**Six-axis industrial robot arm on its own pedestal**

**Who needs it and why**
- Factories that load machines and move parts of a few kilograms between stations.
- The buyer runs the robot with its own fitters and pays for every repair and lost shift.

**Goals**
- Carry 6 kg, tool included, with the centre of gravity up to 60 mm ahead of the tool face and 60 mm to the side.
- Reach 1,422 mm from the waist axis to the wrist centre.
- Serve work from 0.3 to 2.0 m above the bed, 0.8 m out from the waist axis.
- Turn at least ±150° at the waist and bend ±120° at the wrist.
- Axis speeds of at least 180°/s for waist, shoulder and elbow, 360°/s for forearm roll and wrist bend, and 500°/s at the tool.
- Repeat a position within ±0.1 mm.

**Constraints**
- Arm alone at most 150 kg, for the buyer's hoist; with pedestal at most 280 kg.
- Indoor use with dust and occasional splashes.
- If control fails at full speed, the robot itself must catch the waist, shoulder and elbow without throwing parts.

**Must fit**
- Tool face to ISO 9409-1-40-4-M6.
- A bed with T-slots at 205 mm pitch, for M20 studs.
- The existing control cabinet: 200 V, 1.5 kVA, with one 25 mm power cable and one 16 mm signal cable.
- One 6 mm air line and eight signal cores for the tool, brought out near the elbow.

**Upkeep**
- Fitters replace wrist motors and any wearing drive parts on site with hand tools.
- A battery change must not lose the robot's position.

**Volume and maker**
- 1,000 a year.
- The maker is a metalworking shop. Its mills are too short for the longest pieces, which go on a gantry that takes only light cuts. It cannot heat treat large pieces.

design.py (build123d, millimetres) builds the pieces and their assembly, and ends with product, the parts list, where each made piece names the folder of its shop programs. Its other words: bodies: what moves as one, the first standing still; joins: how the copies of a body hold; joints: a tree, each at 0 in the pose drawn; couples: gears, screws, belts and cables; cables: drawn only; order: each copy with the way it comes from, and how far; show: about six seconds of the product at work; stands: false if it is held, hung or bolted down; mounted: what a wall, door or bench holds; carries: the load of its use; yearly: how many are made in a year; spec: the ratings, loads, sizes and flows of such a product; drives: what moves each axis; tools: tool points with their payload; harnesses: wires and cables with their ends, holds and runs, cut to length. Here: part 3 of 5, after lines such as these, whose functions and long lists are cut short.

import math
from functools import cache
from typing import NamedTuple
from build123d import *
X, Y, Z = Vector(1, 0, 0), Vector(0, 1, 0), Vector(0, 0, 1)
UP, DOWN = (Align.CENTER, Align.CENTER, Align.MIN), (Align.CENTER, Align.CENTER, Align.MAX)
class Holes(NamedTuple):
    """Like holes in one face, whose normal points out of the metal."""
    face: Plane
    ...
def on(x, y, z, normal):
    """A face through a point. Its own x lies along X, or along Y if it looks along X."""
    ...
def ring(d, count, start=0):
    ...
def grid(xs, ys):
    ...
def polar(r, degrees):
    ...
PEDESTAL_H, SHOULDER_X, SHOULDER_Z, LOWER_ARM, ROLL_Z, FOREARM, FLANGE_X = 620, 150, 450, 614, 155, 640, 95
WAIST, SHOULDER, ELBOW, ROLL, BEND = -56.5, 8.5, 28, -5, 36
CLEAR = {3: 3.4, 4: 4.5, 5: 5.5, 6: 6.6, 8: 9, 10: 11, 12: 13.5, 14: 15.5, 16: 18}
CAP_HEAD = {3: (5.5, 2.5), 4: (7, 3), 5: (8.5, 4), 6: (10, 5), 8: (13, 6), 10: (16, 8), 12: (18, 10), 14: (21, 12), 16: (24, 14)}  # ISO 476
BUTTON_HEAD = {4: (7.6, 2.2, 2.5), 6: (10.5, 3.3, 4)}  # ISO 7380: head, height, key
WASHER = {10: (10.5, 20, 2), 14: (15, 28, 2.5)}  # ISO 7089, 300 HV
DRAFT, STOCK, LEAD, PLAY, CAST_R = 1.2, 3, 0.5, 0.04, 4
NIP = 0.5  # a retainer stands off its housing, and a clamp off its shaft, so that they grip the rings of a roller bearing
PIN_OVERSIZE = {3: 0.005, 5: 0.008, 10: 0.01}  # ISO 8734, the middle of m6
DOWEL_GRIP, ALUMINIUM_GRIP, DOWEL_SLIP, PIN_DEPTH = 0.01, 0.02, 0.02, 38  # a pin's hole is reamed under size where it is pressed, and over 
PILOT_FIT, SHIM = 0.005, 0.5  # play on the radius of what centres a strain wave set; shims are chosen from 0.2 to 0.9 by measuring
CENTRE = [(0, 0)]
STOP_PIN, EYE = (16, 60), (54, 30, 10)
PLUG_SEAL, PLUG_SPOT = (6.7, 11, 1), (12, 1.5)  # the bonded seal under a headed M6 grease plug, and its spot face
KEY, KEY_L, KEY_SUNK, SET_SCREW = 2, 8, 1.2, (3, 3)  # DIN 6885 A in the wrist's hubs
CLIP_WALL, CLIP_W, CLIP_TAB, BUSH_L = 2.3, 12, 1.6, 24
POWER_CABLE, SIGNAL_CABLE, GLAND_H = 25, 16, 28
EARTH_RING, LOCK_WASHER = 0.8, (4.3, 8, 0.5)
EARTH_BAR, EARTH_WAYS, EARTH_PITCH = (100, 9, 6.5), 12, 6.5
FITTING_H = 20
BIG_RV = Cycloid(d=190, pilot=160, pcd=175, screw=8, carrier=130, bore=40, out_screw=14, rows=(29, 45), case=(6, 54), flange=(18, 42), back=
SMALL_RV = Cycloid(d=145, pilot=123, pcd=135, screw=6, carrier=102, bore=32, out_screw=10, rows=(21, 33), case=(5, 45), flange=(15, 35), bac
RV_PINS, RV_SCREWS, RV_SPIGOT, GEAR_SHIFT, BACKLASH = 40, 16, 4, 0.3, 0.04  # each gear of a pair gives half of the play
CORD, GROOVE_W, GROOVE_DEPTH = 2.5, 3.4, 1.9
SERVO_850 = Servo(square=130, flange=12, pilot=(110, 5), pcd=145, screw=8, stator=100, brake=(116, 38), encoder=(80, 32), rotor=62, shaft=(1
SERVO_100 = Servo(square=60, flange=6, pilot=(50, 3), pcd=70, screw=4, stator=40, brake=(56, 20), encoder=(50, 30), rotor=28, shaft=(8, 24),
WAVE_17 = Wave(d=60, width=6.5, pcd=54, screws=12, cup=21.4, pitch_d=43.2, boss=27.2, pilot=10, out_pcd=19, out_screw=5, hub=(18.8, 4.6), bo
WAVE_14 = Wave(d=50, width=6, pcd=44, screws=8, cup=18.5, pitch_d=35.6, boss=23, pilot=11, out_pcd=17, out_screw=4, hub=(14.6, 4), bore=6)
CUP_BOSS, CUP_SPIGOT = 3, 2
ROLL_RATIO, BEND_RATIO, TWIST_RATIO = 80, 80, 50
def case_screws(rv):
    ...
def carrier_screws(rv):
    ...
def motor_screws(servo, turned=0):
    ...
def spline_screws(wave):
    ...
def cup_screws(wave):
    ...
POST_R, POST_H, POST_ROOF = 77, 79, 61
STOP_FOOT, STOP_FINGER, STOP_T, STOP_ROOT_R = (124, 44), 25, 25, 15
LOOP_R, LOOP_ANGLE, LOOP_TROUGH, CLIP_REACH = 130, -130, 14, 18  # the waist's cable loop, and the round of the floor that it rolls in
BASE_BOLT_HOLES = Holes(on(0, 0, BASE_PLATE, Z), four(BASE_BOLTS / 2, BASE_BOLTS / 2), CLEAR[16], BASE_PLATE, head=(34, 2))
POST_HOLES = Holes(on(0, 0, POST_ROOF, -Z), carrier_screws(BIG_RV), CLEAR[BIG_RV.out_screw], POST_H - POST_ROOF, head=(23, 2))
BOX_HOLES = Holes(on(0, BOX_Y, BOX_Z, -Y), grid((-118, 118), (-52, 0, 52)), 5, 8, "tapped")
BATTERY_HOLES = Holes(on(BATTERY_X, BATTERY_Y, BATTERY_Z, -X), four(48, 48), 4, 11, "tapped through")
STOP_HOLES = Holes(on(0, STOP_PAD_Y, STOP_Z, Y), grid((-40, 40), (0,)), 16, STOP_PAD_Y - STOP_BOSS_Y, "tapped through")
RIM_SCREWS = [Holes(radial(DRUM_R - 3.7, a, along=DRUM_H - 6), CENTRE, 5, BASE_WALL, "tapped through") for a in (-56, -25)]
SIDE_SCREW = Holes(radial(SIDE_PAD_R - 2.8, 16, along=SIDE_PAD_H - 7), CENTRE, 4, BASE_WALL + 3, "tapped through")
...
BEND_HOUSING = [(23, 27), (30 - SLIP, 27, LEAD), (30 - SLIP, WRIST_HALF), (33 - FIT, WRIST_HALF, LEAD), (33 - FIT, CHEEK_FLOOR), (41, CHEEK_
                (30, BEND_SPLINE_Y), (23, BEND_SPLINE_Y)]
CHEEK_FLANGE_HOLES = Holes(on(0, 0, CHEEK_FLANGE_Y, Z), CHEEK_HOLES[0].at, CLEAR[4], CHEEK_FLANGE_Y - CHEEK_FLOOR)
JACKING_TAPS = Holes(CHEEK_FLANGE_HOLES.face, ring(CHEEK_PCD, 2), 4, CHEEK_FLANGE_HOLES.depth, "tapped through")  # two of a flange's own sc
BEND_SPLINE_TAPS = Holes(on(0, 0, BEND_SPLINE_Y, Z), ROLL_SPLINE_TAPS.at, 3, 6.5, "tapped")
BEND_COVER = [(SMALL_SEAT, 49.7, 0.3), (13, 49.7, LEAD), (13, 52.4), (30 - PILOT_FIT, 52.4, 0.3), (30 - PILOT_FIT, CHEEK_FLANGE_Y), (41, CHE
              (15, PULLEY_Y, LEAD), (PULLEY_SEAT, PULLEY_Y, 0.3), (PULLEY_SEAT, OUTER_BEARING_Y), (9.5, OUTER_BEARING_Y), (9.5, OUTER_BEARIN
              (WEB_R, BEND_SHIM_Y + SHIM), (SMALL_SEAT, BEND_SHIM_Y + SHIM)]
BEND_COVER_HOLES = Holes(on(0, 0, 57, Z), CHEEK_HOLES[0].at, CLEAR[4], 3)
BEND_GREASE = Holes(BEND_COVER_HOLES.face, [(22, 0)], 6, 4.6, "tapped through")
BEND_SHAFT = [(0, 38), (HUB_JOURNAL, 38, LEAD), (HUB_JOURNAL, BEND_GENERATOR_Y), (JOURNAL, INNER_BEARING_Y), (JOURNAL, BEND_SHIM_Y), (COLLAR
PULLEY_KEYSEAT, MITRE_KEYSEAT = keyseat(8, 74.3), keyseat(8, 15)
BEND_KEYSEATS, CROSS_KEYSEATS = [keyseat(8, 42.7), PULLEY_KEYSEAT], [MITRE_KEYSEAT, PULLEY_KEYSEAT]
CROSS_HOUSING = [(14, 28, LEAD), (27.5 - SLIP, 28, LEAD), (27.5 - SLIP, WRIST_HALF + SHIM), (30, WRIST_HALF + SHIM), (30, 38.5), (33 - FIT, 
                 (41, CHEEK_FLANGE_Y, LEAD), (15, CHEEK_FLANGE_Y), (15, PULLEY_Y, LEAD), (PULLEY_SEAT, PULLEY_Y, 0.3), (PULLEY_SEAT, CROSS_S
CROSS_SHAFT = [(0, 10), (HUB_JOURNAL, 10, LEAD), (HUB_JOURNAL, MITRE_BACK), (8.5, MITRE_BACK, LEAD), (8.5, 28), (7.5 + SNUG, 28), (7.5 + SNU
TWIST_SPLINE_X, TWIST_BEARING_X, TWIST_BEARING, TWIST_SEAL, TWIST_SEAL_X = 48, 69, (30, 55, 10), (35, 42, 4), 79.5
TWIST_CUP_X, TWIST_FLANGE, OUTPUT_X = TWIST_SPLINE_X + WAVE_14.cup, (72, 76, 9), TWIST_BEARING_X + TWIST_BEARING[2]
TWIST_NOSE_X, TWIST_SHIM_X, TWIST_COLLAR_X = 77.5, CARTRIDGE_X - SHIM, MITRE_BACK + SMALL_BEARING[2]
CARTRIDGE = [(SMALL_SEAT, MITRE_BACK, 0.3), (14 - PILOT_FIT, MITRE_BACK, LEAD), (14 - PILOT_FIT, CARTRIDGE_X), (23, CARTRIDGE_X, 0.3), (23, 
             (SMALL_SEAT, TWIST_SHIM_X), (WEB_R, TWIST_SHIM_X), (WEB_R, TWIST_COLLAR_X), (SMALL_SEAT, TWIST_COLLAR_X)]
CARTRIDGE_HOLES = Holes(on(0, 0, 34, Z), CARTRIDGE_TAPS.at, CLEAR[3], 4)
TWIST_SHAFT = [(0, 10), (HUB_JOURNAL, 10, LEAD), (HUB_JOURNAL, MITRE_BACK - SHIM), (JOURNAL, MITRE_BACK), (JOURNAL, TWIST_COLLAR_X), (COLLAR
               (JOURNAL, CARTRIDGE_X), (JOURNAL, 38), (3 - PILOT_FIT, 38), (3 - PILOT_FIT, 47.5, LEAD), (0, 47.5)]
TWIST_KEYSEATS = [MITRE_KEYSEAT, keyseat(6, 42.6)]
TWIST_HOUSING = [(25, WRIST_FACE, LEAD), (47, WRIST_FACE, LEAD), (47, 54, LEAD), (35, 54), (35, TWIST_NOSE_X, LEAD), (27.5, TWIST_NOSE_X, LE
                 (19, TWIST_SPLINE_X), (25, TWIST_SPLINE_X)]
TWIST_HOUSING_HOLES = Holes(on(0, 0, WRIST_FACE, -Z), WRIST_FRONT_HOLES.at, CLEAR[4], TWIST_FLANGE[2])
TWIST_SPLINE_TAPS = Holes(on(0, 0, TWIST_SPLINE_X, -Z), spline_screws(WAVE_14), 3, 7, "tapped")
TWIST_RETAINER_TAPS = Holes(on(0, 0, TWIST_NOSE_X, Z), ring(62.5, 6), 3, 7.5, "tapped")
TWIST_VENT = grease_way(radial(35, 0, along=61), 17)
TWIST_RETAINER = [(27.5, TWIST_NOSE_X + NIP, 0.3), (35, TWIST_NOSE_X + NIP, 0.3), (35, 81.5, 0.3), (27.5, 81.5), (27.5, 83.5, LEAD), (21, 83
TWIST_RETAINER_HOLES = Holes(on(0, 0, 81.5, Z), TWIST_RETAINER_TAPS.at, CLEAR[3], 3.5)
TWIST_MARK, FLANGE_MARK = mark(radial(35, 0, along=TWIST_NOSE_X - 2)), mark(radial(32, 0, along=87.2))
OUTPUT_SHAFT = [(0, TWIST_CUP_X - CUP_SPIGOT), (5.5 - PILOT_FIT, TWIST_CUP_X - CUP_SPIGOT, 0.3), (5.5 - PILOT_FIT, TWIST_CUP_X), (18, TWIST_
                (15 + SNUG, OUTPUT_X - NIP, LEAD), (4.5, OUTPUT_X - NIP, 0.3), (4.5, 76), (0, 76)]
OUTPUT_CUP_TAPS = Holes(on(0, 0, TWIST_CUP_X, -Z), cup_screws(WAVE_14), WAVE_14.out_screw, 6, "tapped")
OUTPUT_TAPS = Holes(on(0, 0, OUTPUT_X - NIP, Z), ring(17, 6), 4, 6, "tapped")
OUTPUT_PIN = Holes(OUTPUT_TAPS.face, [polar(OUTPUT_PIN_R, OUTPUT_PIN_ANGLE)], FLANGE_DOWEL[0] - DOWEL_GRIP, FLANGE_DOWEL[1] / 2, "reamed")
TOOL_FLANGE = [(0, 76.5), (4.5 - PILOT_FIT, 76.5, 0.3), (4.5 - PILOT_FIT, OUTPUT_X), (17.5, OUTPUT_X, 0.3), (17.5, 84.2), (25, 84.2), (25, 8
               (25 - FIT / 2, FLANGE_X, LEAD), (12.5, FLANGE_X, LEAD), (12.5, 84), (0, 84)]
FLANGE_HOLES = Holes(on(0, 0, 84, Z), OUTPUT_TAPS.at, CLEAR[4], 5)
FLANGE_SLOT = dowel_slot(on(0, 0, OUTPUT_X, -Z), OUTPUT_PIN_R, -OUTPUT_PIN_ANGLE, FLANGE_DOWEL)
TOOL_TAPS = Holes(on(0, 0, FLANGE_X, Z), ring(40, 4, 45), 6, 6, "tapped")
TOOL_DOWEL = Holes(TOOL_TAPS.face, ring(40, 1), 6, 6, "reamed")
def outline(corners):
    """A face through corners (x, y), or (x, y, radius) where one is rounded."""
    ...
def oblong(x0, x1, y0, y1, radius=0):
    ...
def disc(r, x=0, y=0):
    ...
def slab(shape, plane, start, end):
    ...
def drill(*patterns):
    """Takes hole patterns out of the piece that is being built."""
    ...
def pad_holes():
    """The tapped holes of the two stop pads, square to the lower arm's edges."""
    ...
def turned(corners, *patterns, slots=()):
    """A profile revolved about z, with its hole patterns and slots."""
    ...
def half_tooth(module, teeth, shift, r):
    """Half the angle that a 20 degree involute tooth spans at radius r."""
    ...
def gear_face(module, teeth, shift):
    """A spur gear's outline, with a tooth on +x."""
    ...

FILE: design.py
def make_roll_motor_flange():
    return turned(ROLL_MOTOR_FLANGE, ROLL_MOTOR_TAPS, ROLL_FLANGE_HOLES)


def make_roll_housing():
    return turned(ROLL_HOUSING, ROLL_HOUSING_HOLES, ROLL_SPLINE_TAPS, ROLL_HOUSING_FEED, ROLL_HOUSING_VENT, slots=[ROLL_CHANNEL])


def make_roll_shaft():
    return turned(ROLL_SHAFT, ROLL_CUP_TAPS, ROLL_SHAFT_TAPS, ROLL_SHAFT_PIN)


def make_roll_hub():
    return turned(ROLL_HUB, HUB_SHAFT_HOLES, HUB_FORE_HOLES, HUB_CABLE_HOLE, slots=[HUB_SLOT])


def make_roll_retainer():
    return turned(ROLL_RETAINER, ROLL_RETAINER_HOLES, ROLL_MARK)

def make_bend_housing():
    return turned(BEND_HOUSING, CHEEK_FLANGE_HOLES, JACKING_TAPS, BEND_SPLINE_TAPS)


def make_bend_cover():
    return turned(BEND_COVER, BEND_COVER_HOLES, BEND_GREASE)


def make_bend_shaft():
    return turned(BEND_SHAFT, slots=BEND_KEYSEATS)


def make_cross_housing():
    return turned(CROSS_HOUSING, CHEEK_FLANGE_HOLES, JACKING_TAPS)


def make_cross_shaft():
    return turned(CROSS_SHAFT, slots=CROSS_KEYSEATS)


def make_bevel_cartridge():
    return turned(CARTRIDGE, CARTRIDGE_HOLES)


def make_twist_shaft():
    return turned(TWIST_SHAFT, slots=TWIST_KEYSEATS)


def make_twist_housing():
    with BuildPart() as housing:
        add(turned(TWIST_HOUSING, TWIST_HOUSING_HOLES, TWIST_SPLINE_TAPS, TWIST_RETAINER_TAPS, *TWIST_VENT, TWIST_MARK))
        Box(*TWIST_FLANGE[:2], FLANGE_X, align=UP, mode=Mode.INTERSECT)
    return housing.part


def make_twist_retainer():
    return turned(TWIST_RETAINER, TWIST_RETAINER_HOLES)


def make_output_shaft():
    return turned(OUTPUT_SHAFT, OUTPUT_CUP_TAPS, OUTPUT_TAPS, OUTPUT_PIN)


def make_tool_flange():
    return turned(TOOL_FLANGE, FLANGE_HOLES, FLANGE_MARK, TOOL_TAPS, TOOL_DOWEL, slots=[FLANGE_SLOT])


# Bought drives

def sleeve(inner, outer, start, end):
    return [(inner / 2, start), (outer / 2, start), (outer / 2, end), (inner / 2, end)]


def crank_offset(rv):
    return rv.module * sum(rv.teeth) / 2


def make_reducer_case(rv):
    (low, high), (under, over), r, inner = rv.case, rv.flange, rv.pilot / 2 - FIT, rv.carrier / 2
    profile = [(inner + 7, low), (r, low, LEAD), (r, under), (rv.d / 2, under, LEAD), (rv.d / 2, over, LEAD), (r, over), (r, over + 3.4), (r - 1.9, over + 3.4), (r - 1.9, over + 6.6), (r, over + 6.6),
               (r, high, LEAD), (inner + 5, high), (inner + 5, rv.gears[0] - 1), (inner + 0.05, rv.gears[0] - 1), (inner + 0.05, low + 8), (inner + 7, low + 8)]
    return turned(profile, Holes(on(0, 0, over, Z), case_screws(rv), CLEAR[rv.screw], over - under))


def make_reducer_carrier(rv):
    r = rv.carrier / 2
    return turned([(rv.bore / 2, 0, LEAD), (r, 0, 1), (r, rv.back, 1), (rv.bore / 2, rv.back)], carrier_taps(rv), Holes(on(0, 0, rv.back, Z), ring(2 * crank_offset(rv), 2), rv.bore / 2 + 0.06, rv.back - 8, "blind"))


def carrier_taps(rv):
    return Holes(on(0, 0, 0, -Z), carrier_screws(rv), rv.out_screw, 1.7 * rv.out_screw, "tapped")


def make_reducer_crank(rv):
    with BuildPart() as crank:
        with Locations((0, 0, 8)):
            Cylinder(rv.bore / 4, rv.gears[1] - 5, align=UP)
        with BuildSketch(Plane.XY.offset(rv.gears[0])):
            add(gear_face(rv.module, rv.teeth[1], -GEAR_SHIFT), rotation=180 / rv.teeth[1])
        extrude(amount=rv.gears[1] - rv.gears[0])
    return crank.part


def make_motor_stator(servo):
    side, (pilot, proud), d = servo.square, servo.pilot, servo.shaft[0]
    with BuildPart() as stator:
        with BuildSketch() as square:
            Rectangle(side, side)
            chamfer(square.vertices(), side / 24)
        extrude(amount=-servo.stator)
        with BuildSketch(Plane.XY.offset(-servo.flange)):  # flutes that give way to the screws
            with PolarLocations(servo.pcd / 2 + side / 4, 4, 45):
                RectangleRounded(side / 2 + CAP_HEAD[servo.screw][0] + 2, side / 2, 4)
        extrude(amount=-servo.stator, mode=Mode.SUBTRACT)
        add(turned([(0, 0), (pilot / 2 - PILOT_FIT, 0), (pilot / 2 - PILOT_FIT, proud, LEAD), (0, proud)]))
        Hole(d / 2 + 0.02)
        with Locations((0, 0, -servo.flange)):
            Cylinder(servo.rotor / 2 + 0.5, servo.stator - servo.flange - 6, align=DOWN, mode=Mode.SUBTRACT)
        drill(Holes(Plane.XY, motor_screws(servo), CLEAR[servo.screw], servo.flange))
    return stator.part


def make_motor_brake(servo):
    (d, length), top, r = servo.brake, -servo.stator, servo.shaft[0] / 2 + 0.02
    return turned([(servo.rotor / 2 + 1, top), (d / 2, top), (d / 2, top - length, 1), (r, top - length), (r, top - 5), (servo.rotor / 2 + 1, top - 5)])


def motor_sockets(servo):
    """Mouths of the power and the encoder socket; both look along +x."""
    cap = -servo.stator - servo.brake[1] - servo.encoder[1] / 2
    return [(servo.encoder[0] / 2 + 12, side * 14, cap) for side in (1, -1)] if servo.large else [(16, side * 8, cap + 6) for side in (1, -1)]


def make_motor_encoder(servo):
    (d, length), top = servo.encoder, -servo.stator - servo.brake[1]
    with BuildPart() as cap:
        add(turned([(d / 5, top), (d / 2, top), (d / 2, top - length, 2), (0, top - length), (0, top - 12), (d / 5, top - 12)]))
        for (x, y, z), size in zip(motor_sockets(servo), (17, 12)):
            with Locations(on(x, y, z, X)):
                if servo.large:
                    Cylinder(size / 2, 22, align=DOWN)
                else:
                    with Locations((0, 8.5 - length / 2)):  # the plugs' recess is open to the back
                        Box(d, length, d, align=UP, mode=Mode.SUBTRACT)
                    Box(11.5, 7.4, 6, align=DOWN, mode=Mode.SUBTRACT)
    return cap.part


def shaft_tap(servo):
    return Holes(on(0, 0, servo.shaft[1], Z), CENTRE, 5, 15, "tapped")


def make_motor_rotor(servo):
    """Shaft with magnets, brake disc and code disc."""
    (d, length), r, back, cap = servo.shaft, servo.rotor / 2, -servo.stator, -servo.stator - servo.brake[1]
    profile = [(0, length), (d / 2, length, LEAD)]
    for radius, start, end in ((r, -servo.flange - 0.1, back + 6.1), (r, back - 1, back - 4), (servo.encoder[0] / 5 - 1, cap - 6, cap - 8)):
        profile += [(d / 2, start), (radius, start), (radius, end), (d / 2, end)]
    with BuildPart() as rotor:
        add(turned(profile[:-1] + [(0, cap - 8)]))
        if servo.large:
            drill(shaft_tap(servo))
        with BuildSketch(on(d / 2 - 2, 0, length - (6 if servo.large else 0.7) - servo.key[1] / 2, X)):
            SlotOverall(servo.key[1], servo.key[0] - FIT, rotation=90)
        extrude(amount=servo.key[0] / 2 + (1.5 if servo.large else 1.8))
    return rotor.part


def make_circular_spline(wave):
    r = wave.d / 2 - PILOT_FIT
    return turned([(0.501 * wave.pitch_d, 0), (r, 0, LEAD), (r, wave.width, 0.2), (0.501 * wave.pitch_d, wave.width)], Holes(on(0, 0, wave.width, Z), spline_screws(wave), 3.5, wave.width))


def make_flexspline(wave):
    r, low, boss = 0.4965 * wave.pitch_d, -wave.cup, wave.boss / 2
    profile = [(wave.pilot / 2, low, LEAD), (boss, low), (boss, low + 0.4), (r, low + 0.4, 1.5), (r, wave.width), (r - 0.7, wave.width), (r - 0.7, low + 1.1, 1.1), (boss, low + 1.1), (boss, low + CUP_BOSS), (wave.pilot / 2, low + CUP_BOSS)]
    return turned(profile, Holes(on(0, 0, low, -Z), cup_screws(wave), CLEAR[wave.out_screw], CUP_BOSS))


def hub_tap(hub, bore_d, z):
    """The hole of the set screw over a hub's key."""
    return Holes(on(hub / 2, 0, z, X), CENTRE, SET_SCREW[0], (hub - bore_d - KEY) / 2, "tapped through")


def keyed_hub(corners, tap):
    """A turned hub with a DIN 6885 keyway on its +x side."""
    with BuildPart() as hub:
        add(turned(corners, tap))
        Box(corners[0][0] + KEY / 2, KEY, 30, align=(Align.MIN, Align.CENTER, Align.MIN), mode=Mode.SUBTRACT)
    return hub.part


def generator_tap(wave):
    return hub_tap(wave.hub[0], wave.bore, wave.width + wave.hub[1] / 2)


def make_wave_generator(wave):
    r, hub, top, balls = 0.475 * wave.pitch_d, wave.hub[0] / 2, wave.width - 0.3, 0.41 * wave.pitch_d
    profile = [(wave.bore / 2, 0), (r, 0), (r, top), (balls + 1, top), (balls + 1, top - 2), (balls - 1, top - 2), (balls - 1, top), (hub, top), (hub, wave.width + wave.hub[1]), (wave.bore / 2, wave.width + wave.hub[1], 0.3)]
    return keyed_hub(profile, generator_tap(wave))


PULLEY_R, PULLEY_TAP, MITRE_TAP = PULLEY_TEETH * BELT_PITCH / (2 * math.pi), hub_tap(PULLEY_HUB[0], 8, PULLEY_SCREW), hub_tap(MITRE_HUB, 8, MITRE_SCREW)


def make_pulley(outer_flange=True):
    (hub, length), (flange, thick) = PULLEY_HUB, PULLEY_FLANGE
    low, high, tip = SHIM + thick, SHIM + thick + PULLEY_FACE, PULLEY_R - 0.4
    rim = flange / 2 if outer_flange else tip - 2
    with BuildPart() as pulley:
        add(keyed_hub([(4, 0), (5, 0), (5, SHIM), (flange / 2, SHIM), (flange / 2, low), (tip, low), (tip, high), (rim, high), (rim, high + thick), (hub / 2, high + thick), (hub / 2, length), (4, length)], PULLEY_TAP))
        with BuildSketch(Plane.XY.offset(low)):
            with PolarLocations(tip - 0.3, PULLEY_TEETH):
                Circle(1.5)
        extrude(amount=PULLEY_FACE, mode=Mode.SUBTRACT)
    return pulley.part


def make_belt(teeth):
    span, land = (teeth - PULLEY_TEETH) * BELT_PITCH / 2, PULLEY_R - 0.4
    round_ends = [(x - span * (x < 0), y) for x, y in ring(2 * land - 0.4, PULLEY_TEETH) if abs(x) > 1]
    runs = grid([-BELT_PITCH * k for k in range((teeth - PULLEY_TEETH) // 2 + 1)], (0.2 - land, land - 0.2))
    with BuildPart() as belt:
        with BuildSketch():
            with Locations((-span / 2, 0)):
                SlotCenterToCenter(span, 2 * land + 2.4)
                SlotCenterToCenter(span, 2 * land, mode=Mode.SUBTRACT)
            with Locations(*round_ends, *runs):
                Circle(1.3)
        extrude(amount=BELT_W / 2, both=True)
    return belt.part


def make_mitre_gear():
    """A straight bevel gear whose cones meet at the origin, with a gap on +x."""
    m, half = MITRE_MODULE, math.sqrt(0.5)
    cone = m * MITRE_TEETH / 2 / half
    toe = 1 - MITRE_FACE / cone

    def heel(height, across=0):
        return Vector((cone + height) * half, across, (cone - height) * half)

    def flank(r, side):
        a = math.pi * half / MITRE_TEETH - half_tooth(m, MITRE_TEETH / half, 0, r) + 0.003
        return heel(r * math.cos(a) - cone, side * r * math.sin(a))

    def gap(size):
        sides = [[flank(cone + m * h, side) * size for h in (-1.25, -0.6, 0, 0.6, 1.3)] for side in (1, -1)]
        return Wire([*(Edge.make_spline(s) for s in sides), *(Edge.make_line(sides[0][k], sides[1][k]) for k in (0, -1))])

    tip, root = heel(m), heel(-1.6 * m)
    with BuildPart() as gear:
        add(keyed_hub([(4, MITRE_TOE), (cone * toe / half - MITRE_TOE, MITRE_TOE), (tip.X * toe, tip.Z * toe), (tip.X, tip.Z), (root.X, root.Z), (MITRE_HUB / 2, root.Z),
                       (MITRE_HUB / 2, MITRE_BACK - SHIM), (4, MITRE_BACK - SHIM, 0.3)], MITRE_TAP))
        with PolarLocations(0, MITRE_TEETH):
            add(Solid.make_loft([gap(toe - 0.1), gap(1.1)], ruled=True), mode=Mode.SUBTRACT)
    return gear.part


# Standard parts

def raceway(size, play=0):
    """The inner ring's rim and the groove in which the balls run, drawn as a vee"""
    d, outer, width = size
    r, groove = d / 2 + (outer - d) / 6 + play, (outer - d) / 20
    return r, [(r, width / 2 - 2 * groove), (r - groove, width / 2), (r, width / 2 + 2 * groove)]


def make_inner_ring(size):
    (d, _, width), (r, groove) = size, raceway(size)
    return turned([(d / 2, 0, 0.3), (r, 0), *groove, (r, width), (d / 2, width, 0.3)])


def make_outer_ring(size):
    """The outer ring with the rolling elements and their shields."""
    (_, outer, width), (r, balls) = size, raceway(size, 0.03)
    shield = r + 0.4 * (outer / 2 - r)
    return turned([(r, 0.3), (shield, 0.3), (shield, 0), (outer / 2, 0, 0.3), (outer / 2, width, 0.3), (shield, width), (shield, width - 0.3), (r, width - 0.3), *balls[::-1]])


def roller_track(size):
    return (size[0] + size[1]) / 4 - 0.4, size[2] * 0.26, size[2] / 2


def make_roller_inner_ring(size):
    r, h, middle = roller_track(size)
    return turned([(size[0] / 2, 0, 0.3), (r - 0.25, 0), (r - 0.25, middle - h), (r, middle - h), (r + h, middle), (r, middle + h), (r - 0.25, middle + h), (r - 0.25, size[2]), (size[0] / 2, size[2], 0.3)])


def make_roller_outer_ring(size):
    r, h, middle = roller_track(size)
    return turned([(r + 0.1, 0), (size[1] / 2, 0, LEAD), (size[1] / 2, size[2], LEAD), (r + 0.1, size[2]), (r + 0.1, middle + h), (r + 0.1 + h, middle), (r + 0.1, middle - h)])


def make_lip_seal(size):
    """A shaft seal as it is sold: the shaft widens its lip, and the bore squeezes its rubber case."""
    r, outer, width = size[0] / 2, size[1] / 2 + 0.1, size[2]
    lip = r - 0.12 * (outer - r)
    return turned([(lip, 1), (r + 1.2, 0.5), (r + 2, width - 1.5), (outer - 1.5, width - 1.5), (outer - 1.5, 0), (outer, 0, 0.4), (outer, width), (r + 1, width), (lip, 1.6)])


def make_o_ring(d, cord):
    with BuildPart() as o_ring:
        Torus((d + cord) / 2, cord / 2)
    return o_ring.part


def socket_screw(profile, key, top, depth):
    with BuildPart() as screw:
        add(turned(profile))
        with BuildSketch(Plane.XY.offset(top)):
            RegularPolygon(key / 2, 6, major_radius=False)
        extrude(amount=-depth, mode=Mode.SUBTRACT)
    return screw.part


def make_screw(d, length):
    head, key = CAP_HEAD[d]
    return socket_screw([(0, -length), (d / 2, -length, min(0.12 * d, 0.6)), (d / 2, 0), (head / 2, 0), (head / 2, d, 0.1 * d), (0, d)], key, d, 0.55 * d)


def make_set_screw(d, length):
    return socket_screw([(0, -length), (d / 2, -length, min(0.12 * d, 0.6)), (d / 2, 0), (0, 0)], d / 2, 0, 0.39 * length)


def make_button_screw(d, length):
    head, height, key = BUTTON_HEAD[d]
    with BuildPart() as screw:
        add(socket_screw([(0, -length), (d / 2, -length, min(0.12 * d, 0.6)), (d / 2, 0), (head / 2, 0), (head / 2, height), (0, height)], key, height, 0.6 * height))
        rim, flat, rise = head / 2, 0.2 * head, 0.85 * height
        below = (rim ** 2 - flat ** 2 + rise ** 2) / (2 * rise)
        with Locations((0, 0, height - below)):
            dome = Sphere(math.hypot(flat, below), mode=Mode.PRIVATE)
        add(slab(disc(head), Plane.XY, height - rise, height) - dome, mode=Mode.SUBTRACT)
    return screw.part


def make_wave_washer(inner, outer, sheet, height):
    """Three waves, at the fitted height."""
    def rim(d):
        return Edge.make_spline([(*polar(d / 2, a), (height - sheet) / 2 * (1 + math.cos(math.radians(3 * a)))) for a in range(0, 360, 10)], periodic=True)

    with BuildPart() as washer:
        extrude(Face.make_surface_from_curves(rim(inner), rim(outer)), amount=sheet, dir=Z)
    return washer.part


def make_rod(d, start, end):
    return turned([(0, start), (d / 2, start, 0.6), (d / 2, end, 0.6), (0, end)])


def make_washer(inner, outer, thick):
    return turned(sleeve(inner, outer, 0, thick))


def hex_fitting(profile, across, start, height):
    """A turned part with a hexagon for the spanner, and its bore."""
    with BuildPart() as fitting:
        add(turned(profile))
        with BuildSketch(Plane.XY.offset(start)):
            RegularPolygon(across / 2, 6, major_radius=False)
            Circle(min(c[0] for c in profile) + 1, mode=Mode.SUBTRACT)
        extrude(amount=height)
    return fitting.part


def make_nut():
    return hex_fitting(sleeve(20, 29.8, 0, 18), 30, 1, 16)


def make_grease_nipple():
    return hex_fitting([(0, -5.5), (3, -5.5, LEAD), (3, 3), (2.2, 4.5), (2.2, 6), (3.2, 7.5), (2, 10), (0, 10)], 7, 0, 3)


def make_air_coupler():
    return hex_fitting([(3, -16), (6, -16), (6, -8), (8, -8, LEAD), (8, 0), (11, 0), (11, 12), (13.5, 12, 1), (13.5, 52, 1), (11.5, 52), (11.5, 74, LEAD), (6, 74), (6, 62), (3, 62)], 24, 0, 10)


def make_dust_cap():
    return turned([(0, 65), (6.04, 65, LEAD), (6.04, 74), (12, 74), (12, 78, 1), (0, 78)])


def make_user_socket():
    """A feed-through with an M12 face on each side of the wall."""
    return hex_fitting([(0, -18), (6, -18, LEAD), (6, -7), (8, -7, LEAD), (8, 4), (6, 4), (6, 17, LEAD), (4.5, 17), (4.5, 9), (0, 9)], 19, 0, 4)


def make_gland(cable):
    """A gland, closed on the end of its cable."""
    r = cable / 2
    return hex_fitting([(0, -8), (16, -8, LEAD), (16, 0), (19, 0), (19, 6, 1), (16, 6), (16, 11), (17.5, 11), (17.5, GLAND_H - 1, 4), (r, GLAND_H - 1), (r, GLAND_H), (0, GLAND_H)], 36, 12, 10)


def make_panel_socket():
    (length, width), (cut_l, cut_w) = SOCKET, SOCKET_CUT
    with BuildPart() as socket:
        with BuildSketch():
            RectangleRounded(length + 20, width, 4)
            with Locations(*SOCKET_SCREWS):
                Circle(CLEAR[4] / 2, mode=Mode.SUBTRACT)
        extrude(amount=4)
        with BuildSketch():
            RectangleRounded(length, width, 5)
        extrude(amount=SOCKET_H)
        Box(cut_l - 2, cut_w - 2, 10, align=DOWN)
        with BuildSketch(Plane.XY.offset(SOCKET_H - 12)):  # the two locking levers
            with GridLocations(length + 3, 0, 2, 1):
                Rectangle(3, 20)
        extrude(amount=11)
        for side in (1, -1):
            with BuildSketch(*(Plane.YZ.offset(x) for x in (-LATCH_X, LATCH_X))):
                add(outline([(side * (width / 2 + y), SOCKET_H + z) for y, z in ((0, -20), (2, -20), (2, 11), (1.2, 11), (0.4, 8), (1, 8), (1, -16), (0, -16))]))
            extrude(amount=5, both=True)
    return socket.part


def make_hood():
    with BuildPart() as hood:
        with BuildSketch():
            RectangleRounded(*SOCKET, 5)
        extrude(amount=HOOD_H)
        fillet(hood.edges().group_by(Axis.Z)[-1], 3)
        with Locations((-LATCH_X, 0, 8), (LATCH_X, 0, 8)):  # pegs for the levers
            Box(6, SOCKET[1] + 1.8, 5, align=DOWN)
        drill(HOOD_TAP)
    return hood.part


def make_eye_bolt():
    outer, inner, collar = EYE
    with BuildPart() as eye:
        add(turned([(0, -20.5), (6, -20.5, 0.6), (6, 0), (inner / 2, 0), (inner / 2, collar - 3), (8, collar + 1), (0, collar + 1)]))
        with Locations(on(0, 0, outer / 2 + 1, Y)):
            Torus((outer + inner) / 4, (outer - inner) / 4)
    return eye.part


def make_stop_pad(d, height, thread):
    return turned([(0, -1.5 * thread), (thread / 2, -1.5 * thread, LEAD), (thread / 2, 0), (d / 2, 0), (d / 2, height, 0.15 * height), (0, height)])


def make_key():
    with BuildPart() as key:
        with BuildSketch():
            SlotOverall(KEY_L, KEY, rotation=90)
        extrude(amount=KEY)
    return key.part


def make_dowel(d, length):
    r, lead = (d + PIN_OVERSIZE[d]) / 2, min(0.1 * d, 0.6)
    return turned([(0, 0), (r, 0, lead), (r, length, lead), (0, length)])


def make_hose_fitting():
    return hex_fitting([(2.5, -6), (4, -6, LEAD), (4, 0), (6.5, 0), (6.5, FITTING_H, LEAD), (2.5, FITTING_H)], 14, 0, 5)


EARTH_TERMINALS = [(EARTH_PITCH * (k - (EARTH_WAYS - 1) / 2), 0) for k in range(EARTH_WAYS)]


def make_earth_bar():
    with BuildPart() as bar:
        Box(*EARTH_BAR, align=UP)
        with BuildSketch(Plane.XY.offset(EARTH_BAR[2])):  # heads of the clamping screws
            with Locations(*EARTH_TERMINALS):
                Circle(2.8)
        extrude(amount=3)
        with BuildSketch(Plane.XY.offset(EARTH_BAR[2] + 3)):
            with Locations(*EARTH_TERMINALS):
                Rectangle(0.8, 6)
        extrude(amount=-1.2, mode=Mode.SUBTRACT)
        drill(Holes(on(0, EARTH_BAR[1] / 2, EARTH_BAR[2] / 2, Y), EARTH_TERMINALS, 4, EARTH_BAR[1]), Holes(on(0, 0, EARTH_BAR[2], Z), EARTH_BAR_TAPS.at, CLEAR[4], EARTH_BAR[2]))
    return bar.part


def make_clip(bundle, screw=5, wall=CLIP_WALL):
    """A rubber-lined P-clip: the screw is at the origin, and the bundle runs along y."""
    r = bundle / 2 + wall
    with BuildPart() as clip:
        with BuildSketch(Plane.XZ):
            add(oblong(-CLIP_REACH, 6, 0, CLIP_TAB))
            with Locations((-CLIP_REACH, r)):
                Circle(r)
                Circle(bundle / 2, mode=Mode.SUBTRACT)
        extrude(amount=CLIP_W / 2, both=True)
        Hole(CLEAR[screw] / 2)
    return clip.part


def make_grommet(bundle, hole, wall):
    r, lip = hole / 2, hole / 2 + 2
    return turned([(bundle / 2, 3, 1), (lip, 3, 1), (lip, 0), (r, 0), (r, -wall), (r + 1, -wall), (r - 0.5, -wall - 3), (bundle / 2, -wall - 3, 0.5)])


# Where each copy sits, what it moves with, and the order of assembly
# Screws are of class 12.9 and go in with thread locker, grease plugs with sealant; neither is listed as a join
# Liquid gasket lies under the motors' flanges, the roll and wrist housings, their retainers and the side covers, and is not drawn

BED = Pos(0, 0, BED_Z)
BASE = BED * Pos(0, 0, PEDESTAL_H)
HEAD = BASE * Rot(0, 0, 90 + WAIST)
UPRIGHT = HEAD * Pos(SHOULDER_X, 0, SHOULDER_Z) * Rot(0, SHOULDER, 0)
ARM = UPRIGHT * Plane((0, 0, 0), Z, -Y).location
CASING = UPRIGHT * Pos(0, 0, LOWER_ARM) * Rot(0, ELBOW, 0)
FORE = CASING * Pos(FOREARM, 0, ROLL_Z) * Rot(ROLL, 0, 0)
WRIST = FORE * Rot(0, BEND, 0)
ALONG, FLIP = on(0, 0, 0, X).location, Rot(180, 0, 0)
ROLL_FIXED, ROLL_TURNING, TWIST_AXIS = CASING * Pos(0, 0, ROLL_Z) * ALONG, FORE * Pos(-FOREARM, 0, 0) * ALONG, WRIST * ALONG
LEFT_CHEEK, RIGHT_CHEEK = FORE * on(0, 0, 0, Y).location, FORE * on(0, 0, 0, -Y).location

PLACES, BODIES, JOINS, JOINTS, COUPLES, ORDER = {}, {"base": []}, [], [], [], []


def at(frame, x=0, y=0, z=0):
    return [round(v, 4) for v in (frame * Pos(x, y, z)).position]


def way(frame, x=0, y=0, z=1):
    return [round(v, 6) for v in ((frame * Pos(x, y, z)).position - frame.position).normalized()]


def up(z):
    return Pos(0, 0, z)


def fit(piece, body, place, *joined):
    """Places a copy on a body and gives its name; joined is another copy and the kind of join."""
    PLACES.setdefault(piece, []).append(place)
    name = f"{piece}-{len(PLACES[piece])}"
    BODIES.setdefault(body, []).append(name)
    if joined:
        JOINS.append([name, *joined])
    return name


def put(names, frame=None, travel=0):
    """A step of assembly: the copies come along the frame's z, from below if travel is negative."""
    step = {"put": [names] if isinstance(names, str) else names}
    return step | {"from": way(frame, z=travel), "travel": abs(travel)} if frame else step


def led(step, frame, *moves):
    """The same step along several moves, from its place outward."""
    return {"put": step["put"], "path": [[a - b for a, b in zip(at(frame, *move), at(frame))] for move in moves]}


def mount(piece, body, place, travel, *joined):
    return put(fit(piece, body, place, *joined), place, travel)


def group(name, *steps):
    ORDER.append({"group": name, "steps": list(steps)})
    return "@" + name


def screws(d, length, body, frame, points):
    return put([fit(f"Screw M{d}x{length}", body, frame * Pos(*p)) for p in points], frame, length + 2)


def fasten(holes, grip, length, body, link):
    """Screws into a link's tapped holes, through a piece as thick as grip."""
    return screws(holes.d, length, body, link * holes.face.location * up(grip), holes.at)


def spots(holes, link):
    return [link * holes.face.location * Pos(*p, -holes.head[1] if holes.head else 0) for p in holes.at]


def hinge(name, parent, child, frame, limits=None, posed=0):
    JOINTS.append({"name": name, "type": "hinge", "on": parent, "moves": child, "at": at(frame), "axis": way(frame)} | ({"range": [a - posed for a in limits]} if limits else {}))


def bearing(name, place, travel, housing, shaft):
    """Both rings of a bearing; housing and shaft are each a body and the copy that the ring is pressed to."""
    return put([fit(f"{name} {side} ring", body, place, *([copy, "press"] if copy else [])) for side, (body, copy) in (("outer", housing), ("inner", shaft))], place, travel)


def motor(axis, watts, body, place, rotor_place=None):
    hinge(f"{axis} rotor", body, f"{axis} rotor", place)
    return [*(fit(f"Motor {watts} W {part}", body, place) for part in ("stator", "brake", "encoder")), fit(f"Motor {watts} W rotor", f"{axis} rotor", rotor_place or place)]


def key(body, shaft, seat, copy):
    return mount("Key", body, shaft * seat.face.location * up(-seat.depth), 3, copy, "press")


def set_screw(body, hub, tap, shaft_d):
    return mount("Set screw", body, hub * on(shaft_d / 2 + KEY - KEY_SUNK + SET_SCREW[1], 0, tap.face.origin.Z, X).location, 50)


def dowel(piece, body, holes, link, copy, travel=20):
    """Pins that are pressed to the floor of their holes."""
    places = [place * up(-holes.depth) for place in spots(holes, link)]
    return put([fit(piece, body, place, copy, "press") for place in places], places[0], travel)


def clip(piece, body, place):
    return [mount(piece, body, place, 30), screws(5, 10, body, place * up(CLIP_TAB), CENTRE)]


def screw_in(piece, body, link, *patterns):
    """Nipples, plugs, pads or fittings, one in each tapped hole."""
    return [mount(piece, body, place, 2 * holes.d) for holes in patterns for place in spots(holes, link)]


def sealed_plugs(body, link, *patterns):
    """Headed grease plugs, each on a bonded seal."""
    return [mount(piece, body, place * up(z), 10) for holes in patterns for place in spots(holes, link) for piece, z in (("Plug seal", 0), ("Plug screw", PLUG_SEAL[2]))]


def face_ring(size, body, output):
    """The O-ring in the groove under a reducer's carrier."""
    return mount(f"Carrier {size} O-ring", body, output * up(-GROOVE_DEPTH / 2), 10)


def arm_screws(holes, rv, length):
    """The screws that hold the lower arm on a carrier, on hardened washers."""
    d = rv.out_screw
    return [put([fit(f"Washer M{d}", "arm", place) for place in spots(holes, ARM)], ARM, 15), screws(d, length, "arm", ARM * holes.face.location * up(WASHER[d][2]), holes.at)]


def earth_screw(length, body, place):
    """A screw and its lock washer over the ring of an earth wire; the metal under the ring is left bare."""
    return [mount("Lock washer", body, place * up(EARTH_RING), 10), screws(4, length, body, place * up(EARTH_RING + LOCK_WASHER[2]), CENTRE)]

def main_drive(axis, drive, size, watts, place, output, case_body, carrier_body, turn):
    """A cycloidal reducer whose case lies at place and whose carrier at output, and its motor. Gives the motor's place and the steps that fit each."""
    servo, rv, distance = drive
    unit = [fit(f"Reducer {size} case", case_body, place), fit(f"Reducer {size} carrier", carrier_body, output), fit(f"Reducer {size} seal", case_body, place * up(rv.case[0] + 8) * FLIP)]
    shaft, rotor = output * up(distance) * FLIP, f"{axis} rotor"
    case = place * up(distance) * FLIP * Rot(0, 0, turn)
    geared = group(f"{axis} motor", put(motor(axis, watts, case_body, case, shaft)), mount(f"{axis.title()} gear", rotor, shaft, 45),
                   screws(5, 45 if rv is BIG_RV else 40, rotor, shaft * up(distance - rv.gears[0] + 1), CENTRE))
    for letter, point in zip("ab", ring(2 * crank_offset(rv), 2)):
        crank = f"{axis} crank {letter}"
        unit.append(fit(f"Reducer {size} crank", crank, output * Pos(*point)))
        hinge(crank, carrier_body, crank, output * Pos(*point, rv.back))
        COUPLES.append({"follows": crank, "drive": axis, "ratio": RV_PINS * (-1 if axis == "shoulder" else 1), "between": [unit[-1], unit[axis == "shoulder"]], "unit": True})
    # The gears give 3 to 1; the rest is the turn of the case, which bears the motor, against the carrier
    COUPLES.append({"follows": rotor, "drive": f"{axis} crank a", "ratio": rv.teeth[1] / rv.teeth[0] + 1 / RV_PINS, "between": [f"{axis.title()} gear-1", unit[3]]})
    o_ring = fit(f"Reducer {size} O-ring", case_body, place * up(rv.flange[1] + 5))
    sealed = group(f"{axis} reducer", put(unit), put(o_ring) | {"in_place": "opened"})  # the O-ring is endless, and is stretched over the pilot
    return (case, [put(sealed, place, -60), screws(rv.screw, 35 if rv is BIG_RV else 30, case_body, place * up(rv.flange[0]) * FLIP, case_screws(rv))],
            [put(geared, shaft, -160), screws(servo.screw, 25 if servo is SERVO_850 else 20, case_body, case * up(-servo.flange) * FLIP, motor_screws(servo))])


def wave_gear(size, wave, fixed, turning, fixed_body, turning_body):
    """Steps for a strain wave set's cup and for its circular spline; both frames lie on the spline's seat."""
    return ([mount(f"Flexspline {size}", turning_body, turning, 45), screws(wave.out_screw, 2 * wave.out_screw, turning_body, turning * up(CUP_BOSS - wave.cup), cup_screws(wave))],
            [mount(f"Circular spline {size}", fixed_body, fixed, 25), screws(3, 12, fixed_body, fixed * up(wave.width), spline_screws(wave))])


def mitre_gear(body, shaft):
    """A mitre gear on its key; the shim behind it sets the mesh."""
    return [mount("Gear shim", body, shaft * up(MITRE_BACK - SHIM), -12), key(body, shaft, MITRE_KEYSEAT, f"{body.capitalize()}-1"), mount("Mitre gear", body, shaft, -15), set_screw(body, shaft, MITRE_TAP, 8)]


def belt_drive(axis, cheek, taps, shaft_body):
    """A wrist motor on its slotted mount, its two pulleys and the belt. Gives the motor's place and the steps."""
    flange, rotor = FORE * taps.face.location * Rot(0, 0, 180), f"{axis} rotor"
    small, large = flange * up(PULLEY_Y - FORE_HALF) * Rot(0, 0, 90), cheek * up(PULLEY_Y)
    driver, driven = fit("Motor pulley", rotor, small), fit("Pulley", shaft_body, large)
    unit = group(f"{axis} motor", put(motor(axis, 100, "forearm", flange, flange * Rot(0, 0, 90))), mount("Motor mount", "forearm", flange, 30),
                 screws(4, 10, "forearm", flange * up(-SERVO_100.flange) * FLIP, motor_screws(SERVO_100)), put(driver, small, 20), set_screw(rotor, small, PULLEY_TAP, 8))
    side = FORE * on(0, 0, 0, taps.face.z_dir).location
    belt = fit(f"{axis.title()} belt", "forearm", side * up(PULLEY_Y + SHIM + PULLEY_FLANGE[1] + PULLEY_FACE / 2))
    COUPLES.append({"follows": rotor, "drive": shaft_body, "between": [driver, driven], "belt": belt})
    return flange, [key(shaft_body, cheek, PULLEY_KEYSEAT, f"{shaft_body.capitalize()}-1"), put(driven, large, 20), set_screw(shaft_body, large, PULLEY_TAP, 8), put(unit, flange, 100),
                    fasten(taps, MOUNT_T, 12, "forearm", FORE), put(belt) | {"in_place": "wound"}]  # the endless belt slips over the motor pulley's open side, and the mount is then drawn back


WAIST_OUTPUT, SHOULDER_OUTPUT, ELBOW_OUTPUT = up(POST_H), on(0, ARM_Y, 0, Y).location, on(0, -CROWN_Z, 0, Y).location
# Ranges count from the upright pose, and the controller keeps them; waist, shoulder and elbow have buffered stops beyond
hinge("waist", "base", "head", BASE * WAIST_OUTPUT, (-170, 170), WAIST)
hinge("shoulder", "head", "arm", UPRIGHT * SHOULDER_OUTPUT, (-90, 155), SHOULDER)
hinge("elbow", "arm", "casing", CASING * ELBOW_OUTPUT, (-160, 85), ELBOW)
hinge("roll", "casing", "forearm", ROLL_FIXED * up(NOSE_X), (-180, 180), ROLL)
hinge("bend", "forearm", "wrist", LEFT_CHEEK, (-135, 135), BEND)
hinge("twist", "wrist", "flange", TWIST_AXIS * up(OUTPUT_X), (-360, 360))

# The pedestal is MIG welded with 5 mm fillets, opposite sides in turn, while its top plate is clamped flat; it is then clamped to the bed's T-slots
ORDER += [put(fit("Foot plate", "base", BED)), mount("Column", "base", BED * up(FOOT_PLATE[1]), 20, "Foot plate-1", "weld"),
          mount("Top plate", "base", BASE * up(-TOP_SEAT), 20, "Column-1", "weld"), dowel("Base dowel", "base", TOP_PINS, BASE * up(-TOP_SEAT), "Top plate-1")]
STUDS = [BED * Pos(x, y) * Rot(0, 0, -math.copysign(90, y)) for x, y in CLAMPS]
for layer, height in (("Stud", STUD_L - BED_Z), ("Packing", 0), ("Packing", PACKING[2]), ("Strap clamp", FOOT_PLATE[1]), ("Clamp washer", FOOT_PLATE[1] + STRAP_T), ("Clamp nut", FOOT_PLATE[1] + STRAP_T + 3)):
    ORDER.append(put([fit(layer, "base", stud * up(height)) for stud in STUDS], BED, STUD_L + 5))

# Waist and shoulder
WAIST_MOTOR, waist_reducer, waist_motor = main_drive("waist", WAIST_DRIVE, 40, 450, HEAD * WAIST_OUTPUT, BASE * WAIST_OUTPUT, "head", "base", -WAIST_MOTOR_TURN)
SHOULDER_MOTOR, shoulder_reducer, shoulder_motor = main_drive("shoulder", SHOULDER_DRIVE, 40, 850, HEAD * Pos(SHOULDER_X, 0, SHOULDER_Z) * SHOULDER_OUTPUT, UPRIGHT * SHOULDER_OUTPUT, "head", "arm", -SHOULDER_MOTOR_TURN)
CLIPS = {"base": spots(BASE_CLIP, BASE)[0] * Rot(0, 0, LOOP_ANGLE + 180), "under": spots(HEAD_CLIP_UNDER, HEAD)[0] * Rot(0, 0, LOOP_ANGLE + 90),
         "motors": spots(HEAD_CLIPS_HIGH, HEAD)[1] * Rot(0, 0, -65), "tub": spots(HEAD_CLIP_LOW, HEAD)[0] * Rot(0, 0, 70), "rim": spots(HEAD_CLIPS_HIGH, HEAD)[0] * Rot(0, 0, 55),
         "foot": spots(ARM_CLIPS, ARM)[0] * Rot(0, 0, 90), "crown": spots(ARM_CLIPS, ARM)[1] * Rot(0, 0, 90)}
DOG = spots(DOG_HOLE, HEAD)[0] * up(-PIN_DEPTH)
turret = group("turret", put(fit("Turning head", "head", HEAD)), mount("Stop pin", "head", DOG, PIN_DEPTH + 2, "Turning head-1", "press"), *waist_reducer)
STOP, BAR = BASE * STOP_HOLES.face.location, BASE * EARTH_BAR_TAPS.face.location
BUFFERS = [STOP * BUFFER_TAP.face.location * side for side in (up(0), up(-BUFFER_TAP.depth) * FLIP)]
DRAIN_ENDS = [spots(DRAIN_WAY[0], BASE)[0], BASE * DRAIN_OUTLET.face.location * up(-DRAIN_OUTLET.depth) * FLIP]
waist = group("waist", put(fit("Base", "base", BASE)), mount("Waist stop", "base", STOP, 20), fasten(STOP_HOLES, STOP_T, 45, "base", BASE), *[mount("Waist buffer", "base", place, 10) for place in BUFFERS],
              *[mount("Hose fitting", "base", place, 8) for place in DRAIN_ENDS], *screw_in("Drain plug", "base", BASE, DRAIN_OUTLET),
              mount("Earth bar", "base", BAR, 60), put([fit("Lock washer", "base", place * up(EARTH_BAR[2])) for place in spots(EARTH_BAR_TAPS, BASE)], BAR, 60),
              fasten(EARTH_BAR_TAPS, EARTH_BAR[2] + LOCK_WASHER[2], 14, "base", BASE) | {"travel": 60},
              *[fasten(holes, 0, 6, "base", BASE) for holes in (*RIM_SCREWS, SIDE_SCREW, UNDER_SCREWS)], face_ring(40, "base", BASE * WAIST_OUTPUT),
              put(turret, BASE, 130), screws(BIG_RV.out_screw, 35, "base", BASE * POST_HOLES.face.location * up(-POST_HOLES.head[1]), POST_HOLES.at))
ORDER.append(put(waist, BASE, 30))
for place, (x, y) in zip(spots(BASE_BOLT_HOLES, BASE), BASE_BOLT_HOLES.at):
    ORDER += [led(step, BASE, (0, 0, 60), (x, 0, 0)) for step in (put(fit("Base washer", "base", place)), screws(16, 55, "base", place * up(3), CENTRE))]
waist_motor = [led(waist_motor[0], HEAD, (0, 0, 70), (-40, 0, 20), (0, 0, 200)), led(waist_motor[1], HEAD, (0, 0, 170), (-200, 0, 60))]
lower_arm = group("lower arm", put(fit("Lower arm", "arm", ARM)), face_ring(40, "arm", UPRIGHT * SHOULDER_OUTPUT), face_ring(20, "arm", UPRIGHT * up(LOWER_ARM) * ELBOW_OUTPUT),
                  *screw_in("Grease plug", "arm", ARM, FOOT_OUTLET[0], CROWN_OUTLET[0]), *screw_in("Stop pad", "arm", ARM, *pad_holes()))
ORDER += [*screw_in("Grease nipple", "head", HEAD, WAIST_GREASE), *waist_motor, *shoulder_reducer, *shoulder_motor, *screw_in("Grease nipple", "head", HEAD, SHOULDER_GREASE),
          *screw_in("Shoulder pad", "head", HEAD, FRONT_PAD, REAR_PAD), put([fit("Eye bolt", "head", p) for p in spots(EYE_HOLES, HEAD)], HEAD, 20), put(lower_arm, ARM, 40), *arm_screws(FOOT_HOLES, BIG_RV, 45)]

# Elbow
ELBOW_MOTOR, elbow_reducer, elbow_motor = main_drive("elbow", ELBOW_DRIVE, 20, 450, CASING * ELBOW_OUTPUT, UPRIGHT * up(LOWER_ARM) * ELBOW_OUTPUT, "casing", "arm", ELBOW_MOTOR_TURN)
AIR_OUT, USER_OUT, INLET = spots(AIR_OUTLET, CASING)[0], spots(USER_OUTLET, CASING)[0], spots(CABLE_INLET, CASING)[0]
elbow = group("elbow", put(fit("Elbow casing", "casing", CASING)), mount("Stop pin", "casing", spots(ELBOW_PIN_HOLE, CASING)[0] * up(-PIN_DEPTH), PIN_DEPTH + 2, "Elbow casing-1", "press"),
              *screw_in("Grease nipple", "casing", CASING, ELBOW_GREASE), *screw_in("Grease plug", "casing", CASING, *(port[0] for port in (ROLL_GREASE, *ROLL_PORTS))), *elbow_reducer, *elbow_motor,
              mount("Air coupler", "casing", AIR_OUT, 20), mount("Dust cap", "casing", AIR_OUT, 12, "Air coupler-1", "press"), mount("User socket", "casing", USER_OUT, 15))
ORDER += [put(elbow, ARM, -120), *arm_screws(CROWN_HOLES, SMALL_RV, 35)]

# Roll
BUSH = ROLL_TURNING * Pos(*HUB_CABLE_HOLE.at[0], HUB_X - CLAMP_PLATE[2] - 1)
retainer = group("roll retainer", put(fit("Roll retainer", "casing", ROLL_FIXED)), mount("Roll seal", "casing", ROLL_FIXED * up(ROLL_SEAL_X), 12, "Roll retainer-1", "press"))
roll_shaft = group("roll shaft", put(fit("Roll shaft", "forearm", ROLL_TURNING)), dowel("Roll dowel", "forearm", ROLL_SHAFT_PIN, ROLL_TURNING, "Roll shaft-1"))
spindle = group("roll spindle", put(fit("Roll hub", "forearm", ROLL_TURNING)), put(retainer, ROLL_FIXED, -30), bearing("Roll bearing", ROLL_FIXED * up(HUB_X), -20, ("casing", None), ("forearm", "Roll hub-1")),
                put(roll_shaft, ROLL_TURNING, -15), fasten(ROLL_SHAFT_TAPS, HUB_SHAFT_HOLES.depth, 25, "forearm", ROLL_TURNING) | {"travel": 40})
forearm = group("forearm", put(fit("Forearm", "forearm", FORE)), put(spindle, ROLL_FIXED, -20), mount("Roll clamp plate", "forearm", ROLL_TURNING * up(HUB_X - CLAMP_PLATE[2]), -165),
                screws(5, 50, "forearm", ROLL_TURNING * up(HUB_X - CLAMP_PLATE[2]) * FLIP, HUB_SCREWS), mount("Cable bush", "forearm", BUSH, -20, "Roll hub-1", "press"))
roll_housing = group("roll housing", put(fit("Roll housing", "casing", ROLL_FIXED)), bearing("Tail bearing", ROLL_FIXED * up(TAIL_BEARING_X), -45, ("casing", "Roll housing-1"), ("forearm", None)))
ROLL_SEAT, ROLL_MOTOR = up(ROLL_SPLINE_X) * FLIP, ROLL_FIXED * up(ROLL_MOTOR_X) * Rot(0, 0, -90)
roll_cup, roll_spline = wave_gear(17, WAVE_17, ROLL_FIXED * ROLL_SEAT, ROLL_TURNING * ROLL_SEAT, "casing", "forearm")
roll_motor = group("roll motor", put(motor("roll", 100, "casing", ROLL_MOTOR, ROLL_FIXED * up(ROLL_MOTOR_X))), mount("Roll motor flange", "casing", ROLL_FIXED, 30),
                   fasten(ROLL_MOTOR_TAPS, SERVO_100.flange, 12, "casing", ROLL_FIXED), mount("Wave generator 17", "roll rotor", ROLL_FIXED * ROLL_SEAT, -20),
                   set_screw("roll rotor", ROLL_FIXED * ROLL_SEAT, generator_tap(WAVE_17), 8))
NOSE = CASING * NOSE_HOLES.face.location * up(ROLL_RETAINER_HOLES.depth - ROLL_RETAINER_HOLES.head[1])
nose_screws = [led(screws(4, 16, "casing", NOSE, [p]), NOSE, (0, 0, 40), (*p, 0)) for p in NOSE_HOLES.at]
ORDER += [put(forearm, ROLL_FIXED, 180), *nose_screws, put(roll_housing, ROLL_FIXED, -145),
          *[step | {"travel": 135} for step in roll_cup + roll_spline], put(roll_motor, ROLL_FIXED, -115), fasten(BULKHEAD_HOLES, BULKHEAD_X - ROLL_MOTOR_X, 30, "casing", CASING) | {"travel": 115}]
COUPLES.append({"follows": "roll rotor", "drive": "roll", "ratio": -ROLL_RATIO, "between": ["Wave generator 17-1", "Flexspline 17-1"], "unit": True})

# Twist unit in the wrist body
TWIST_SEAT = TWIST_AXIS * up(TWIST_SPLINE_X) * FLIP
hinge("twist shaft", "wrist", "twist shaft", TWIST_AXIS * up(CARTRIDGE_X))
on_twist = ("wrist", None), ("twist shaft", "Twist shaft-1")
cartridge = group("bevel cartridge", put(fit("Twist shaft", "twist shaft", TWIST_AXIS)), bearing("Shaft bearing", TWIST_AXIS * up(CARTRIDGE_X), 20, *on_twist),
                  mount("Shaft shim", "wrist", TWIST_AXIS * up(TWIST_SHIM_X), -26), mount("Bevel cartridge", "wrist", TWIST_AXIS, -26),
                  bearing("Shaft bearing", TWIST_AXIS * up(MITRE_BACK), -16, *on_twist), *mitre_gear("twist shaft", TWIST_AXIS), key("twist shaft", TWIST_AXIS, TWIST_KEYSEATS[1], "Twist shaft-1"),
                  mount("Wave generator 14", "twist shaft", TWIST_SEAT, -15), set_screw("twist shaft", TWIST_SEAT, generator_tap(WAVE_14), 6))
twist_cup, twist_spline = wave_gear(14, WAVE_14, TWIST_SEAT, TWIST_SEAT, "wrist", "flange")
nose = group("twist unit", put(fit("Twist housing", "wrist", TWIST_AXIS)), bearing("Twist bearing", TWIST_AXIS * up(TWIST_BEARING_X), 15, ("wrist", None), ("flange", "Output shaft-1")),
             mount("Output shaft", "flange", TWIST_AXIS, -40), dowel("Flange dowel", "flange", OUTPUT_PIN, TWIST_AXIS, "Output shaft-1"), *screw_in("Grease plug", "wrist", TWIST_AXIS, TWIST_VENT[0]),
             mount("Twist retainer", "wrist", TWIST_AXIS, 10), fasten(TWIST_RETAINER_TAPS, TWIST_RETAINER_HOLES.depth + NIP, 10, "wrist", TWIST_AXIS),
             mount("Twist seal", "wrist", TWIST_AXIS * up(TWIST_SEAL_X), 10, "Twist retainer-1", "press"), mount("Tool flange", "flange", TWIST_AXIS, 15),
             fasten(OUTPUT_TAPS, FLANGE_HOLES.depth + NIP, 10, "flange", TWIST_AXIS) | {"travel": 25}, *twist_cup, *twist_spline)
wrist = group("wrist", put(fit("Wrist body", "wrist", WRIST)), put(cartridge, TWIST_AXIS, 45), fasten(CARTRIDGE_TAPS, CARTRIDGE_HOLES.depth, 10, "wrist", WRIST) | {"travel": 30},
              put(nose, TWIST_AXIS, 20), fasten(WRIST_FRONT_HOLES, TWIST_FLANGE[2], 16, "wrist", WRIST),
              bearing("Bend bearing", LEFT_CHEEK * up(WRIST_HALF - BEND_BEARING[2]), 15, ("wrist", "Wrist body-1"), ("forearm", None)),
              *sealed_plugs("wrist", WRIST, *(port[0] for port in WRIST_PORTS)),
              bearing("Idle bearing", RIGHT_CHEEK * up(WRIST_HALF - IDLE_BEARING[2]), 15, ("wrist", "Wrist body-1"), ("forearm", None)))
COUPLES.append({"follows": "twist shaft", "drive": "twist", "ratio": -TWIST_RATIO, "between": ["Wave generator 14-1", "Flexspline 14-1"], "unit": True})

# Bend unit in the left cheek, cross shaft in the right. Both housings slide into the wrist's bearings by hand, the right one while its shaft is turned to find the mesh
BEND_SEAT, CROSS = LEFT_CHEEK * up(BEND_SPLINE_Y), WRIST * on(0, 0, 0, -Y).location * Rot(0, 0, 180 / MITRE_TEETH + 45)
hinge("bend shaft", "forearm", "bend shaft", LEFT_CHEEK * up(OUTER_BEARING_Y))
hinge("cross shaft", "wrist", "cross shaft", RIGHT_CHEEK * up(OUTER_BEARING_Y))  # it runs in the forearm's cheek; its turn counts against the wrist
on_bend, on_cross = (("forearm", None), ("bend shaft", "Bend shaft-1")), (("forearm", None), ("cross shaft", "Cross shaft-1"))
bend_cup, bend_spline = wave_gear(17, WAVE_17, BEND_SEAT, WRIST * on(0, BEND_SPLINE_Y, 0, Y).location, "forearm", "wrist")
GENERATOR = LEFT_CHEEK * up(BEND_GENERATOR_Y) * FLIP
bend_input = group("bend input", put(fit("Bend shaft", "bend shaft", LEFT_CHEEK)), bearing("Shaft bearing", LEFT_CHEEK * up(INNER_BEARING_Y), -20, *on_bend),
                   mount("Shaft shim", "forearm", LEFT_CHEEK * up(BEND_SHIM_Y), 30), mount("Bend cover", "forearm", LEFT_CHEEK, 30), bearing("Pulley bearing", LEFT_CHEEK * up(OUTER_BEARING_Y), 25, *on_bend),
                   *sealed_plugs("forearm", LEFT_CHEEK, BEND_GREASE), mount("Gear shim", "bend shaft", LEFT_CHEEK * up(BEND_GENERATOR_Y), -15),
                   key("bend shaft", LEFT_CHEEK, BEND_KEYSEATS[0], "Bend shaft-1"), mount("Wave generator 17", "bend shaft", GENERATOR, 15), set_screw("bend shaft", GENERATOR, generator_tap(WAVE_17), 8))
cross = group("cross unit", put(fit("Cross shaft", "cross shaft", CROSS)), bearing("Cross bearing", RIGHT_CHEEK * up(WRIST_HALF - IDLE_BEARING[2]), 55, *on_cross), mount("Cross housing", "forearm", RIGHT_CHEEK, 55),
              mount("Pulley spring", "forearm", RIGHT_CHEEK * up(CROSS_SPRING_Y), 30), bearing("Pulley bearing", RIGHT_CHEEK * up(OUTER_BEARING_Y), 25, *on_cross), *mitre_gear("cross shaft", CROSS),
              mount("Bearing shim", "forearm", RIGHT_CHEEK * up(WRIST_HALF), -35))
COUPLES += [{"follows": "bend shaft", "drive": "bend", "ratio": -BEND_RATIO, "between": ["Wave generator 17-2", "Flexspline 17-2"], "unit": True},
            {"follows": "cross shaft", "drive": "twist shaft", "ratio": -1, "between": ["Mitre gear-2", "Mitre gear-1"]}]
BEND_MOTOR, bend_belt = belt_drive("bend", LEFT_CHEEK, MOUNT_TAPS[0], "bend shaft")
TWIST_MOTOR, twist_belt = belt_drive("twist", CROSS, MOUNT_TAPS[1], "cross shaft")  # this motor also follows the bend one to one, which its couple leaves out

ORDER += [put(wrist, ROLL_FIXED, 100), mount("Bend housing", "forearm", LEFT_CHEEK, 35), put(cross, RIGHT_CHEEK, 55), fasten(CHEEK_HOLES[1], CHEEK_FLANGE_HOLES.depth, 14, "forearm", FORE),
          *bend_cup, *bend_spline, put(bend_input, LEFT_CHEEK, 20), fasten(CHEEK_HOLES[0], CHEEK_FLANGE_HOLES.depth + BEND_COVER_HOLES.depth, 16, "forearm", FORE), *twist_belt, *bend_belt]

# Clips, split grommets, connectors, battery and covers go on after the harness
PANEL, HATCH, SIDE = BASE * BOX_HOLES.face.location * up(GASKET_GAP), BASE * BATTERY_HOLES.face.location * up(GASKET_GAP), CASING * SIDE_HOLES.face.location
SOCKETS, (AIR_IN, USER_IN) = [PANEL * Pos(*p, PANEL_T) for p in SOCKETS_AT], spots(PANEL_PORTS, PANEL)
BONDS = {"plate": ("base", spots(EARTH_TAP, PANEL)[0]), "head": ("head", spots(HEAD_EARTH, HEAD)[0]), "arm": ("arm", spots(ARM_EARTH, ARM)[0]),
         "casing": ("casing", spots(CASING_EARTH, CASING)[0]), "forearm": ("forearm", spots(FORE_EARTH, FORE)[0])}
BOND_STEPS = {name: earth_screw(6 if name == "plate" else 8, *bond) for name, bond in BONDS.items()}
CLIP_SIZES = {"base": ("Waist", "base"), "under": ("Waist", "head"), "motors": ("Motor", "head"), "tub": ("Arm", "head"), "rim": ("Arm", "head"), "foot": ("Arm", "arm"), "crown": ("Arm", "arm")}
CLIP_STEPS = {name: clip(f"{size} clip", body, CLIPS[name]) for name, (size, body) in CLIP_SIZES.items()}
ORDER += [*(step for steps in CLIP_STEPS.values() for step in steps), mount("Inlet grommet", "casing", INLET, 15), *(step for name in ("head", "arm", "casing", "forearm") for step in BOND_STEPS[name])]
panel = group("connector plate", put(fit("Connector plate", "base", PANEL)), put([fit("Panel socket", "base", p) for p in SOCKETS], PANEL, 15), fasten(SOCKET_TAPS, 4, 8, "base", PANEL),
              mount("Air coupler", "base", AIR_IN, 20), mount("Dust cap", "base", AIR_IN, 12, "Air coupler-2", "press"), mount("User socket", "base", USER_IN, 15), *BOND_STEPS["plate"])
BOARD_PLACE, CELL_CLIP = HATCH * Pos(*BOARD_AT, -SPACER_H) * FLIP, spots(BATTERY_CLIP, HATCH)[0] * Rot(0, 0, -90)
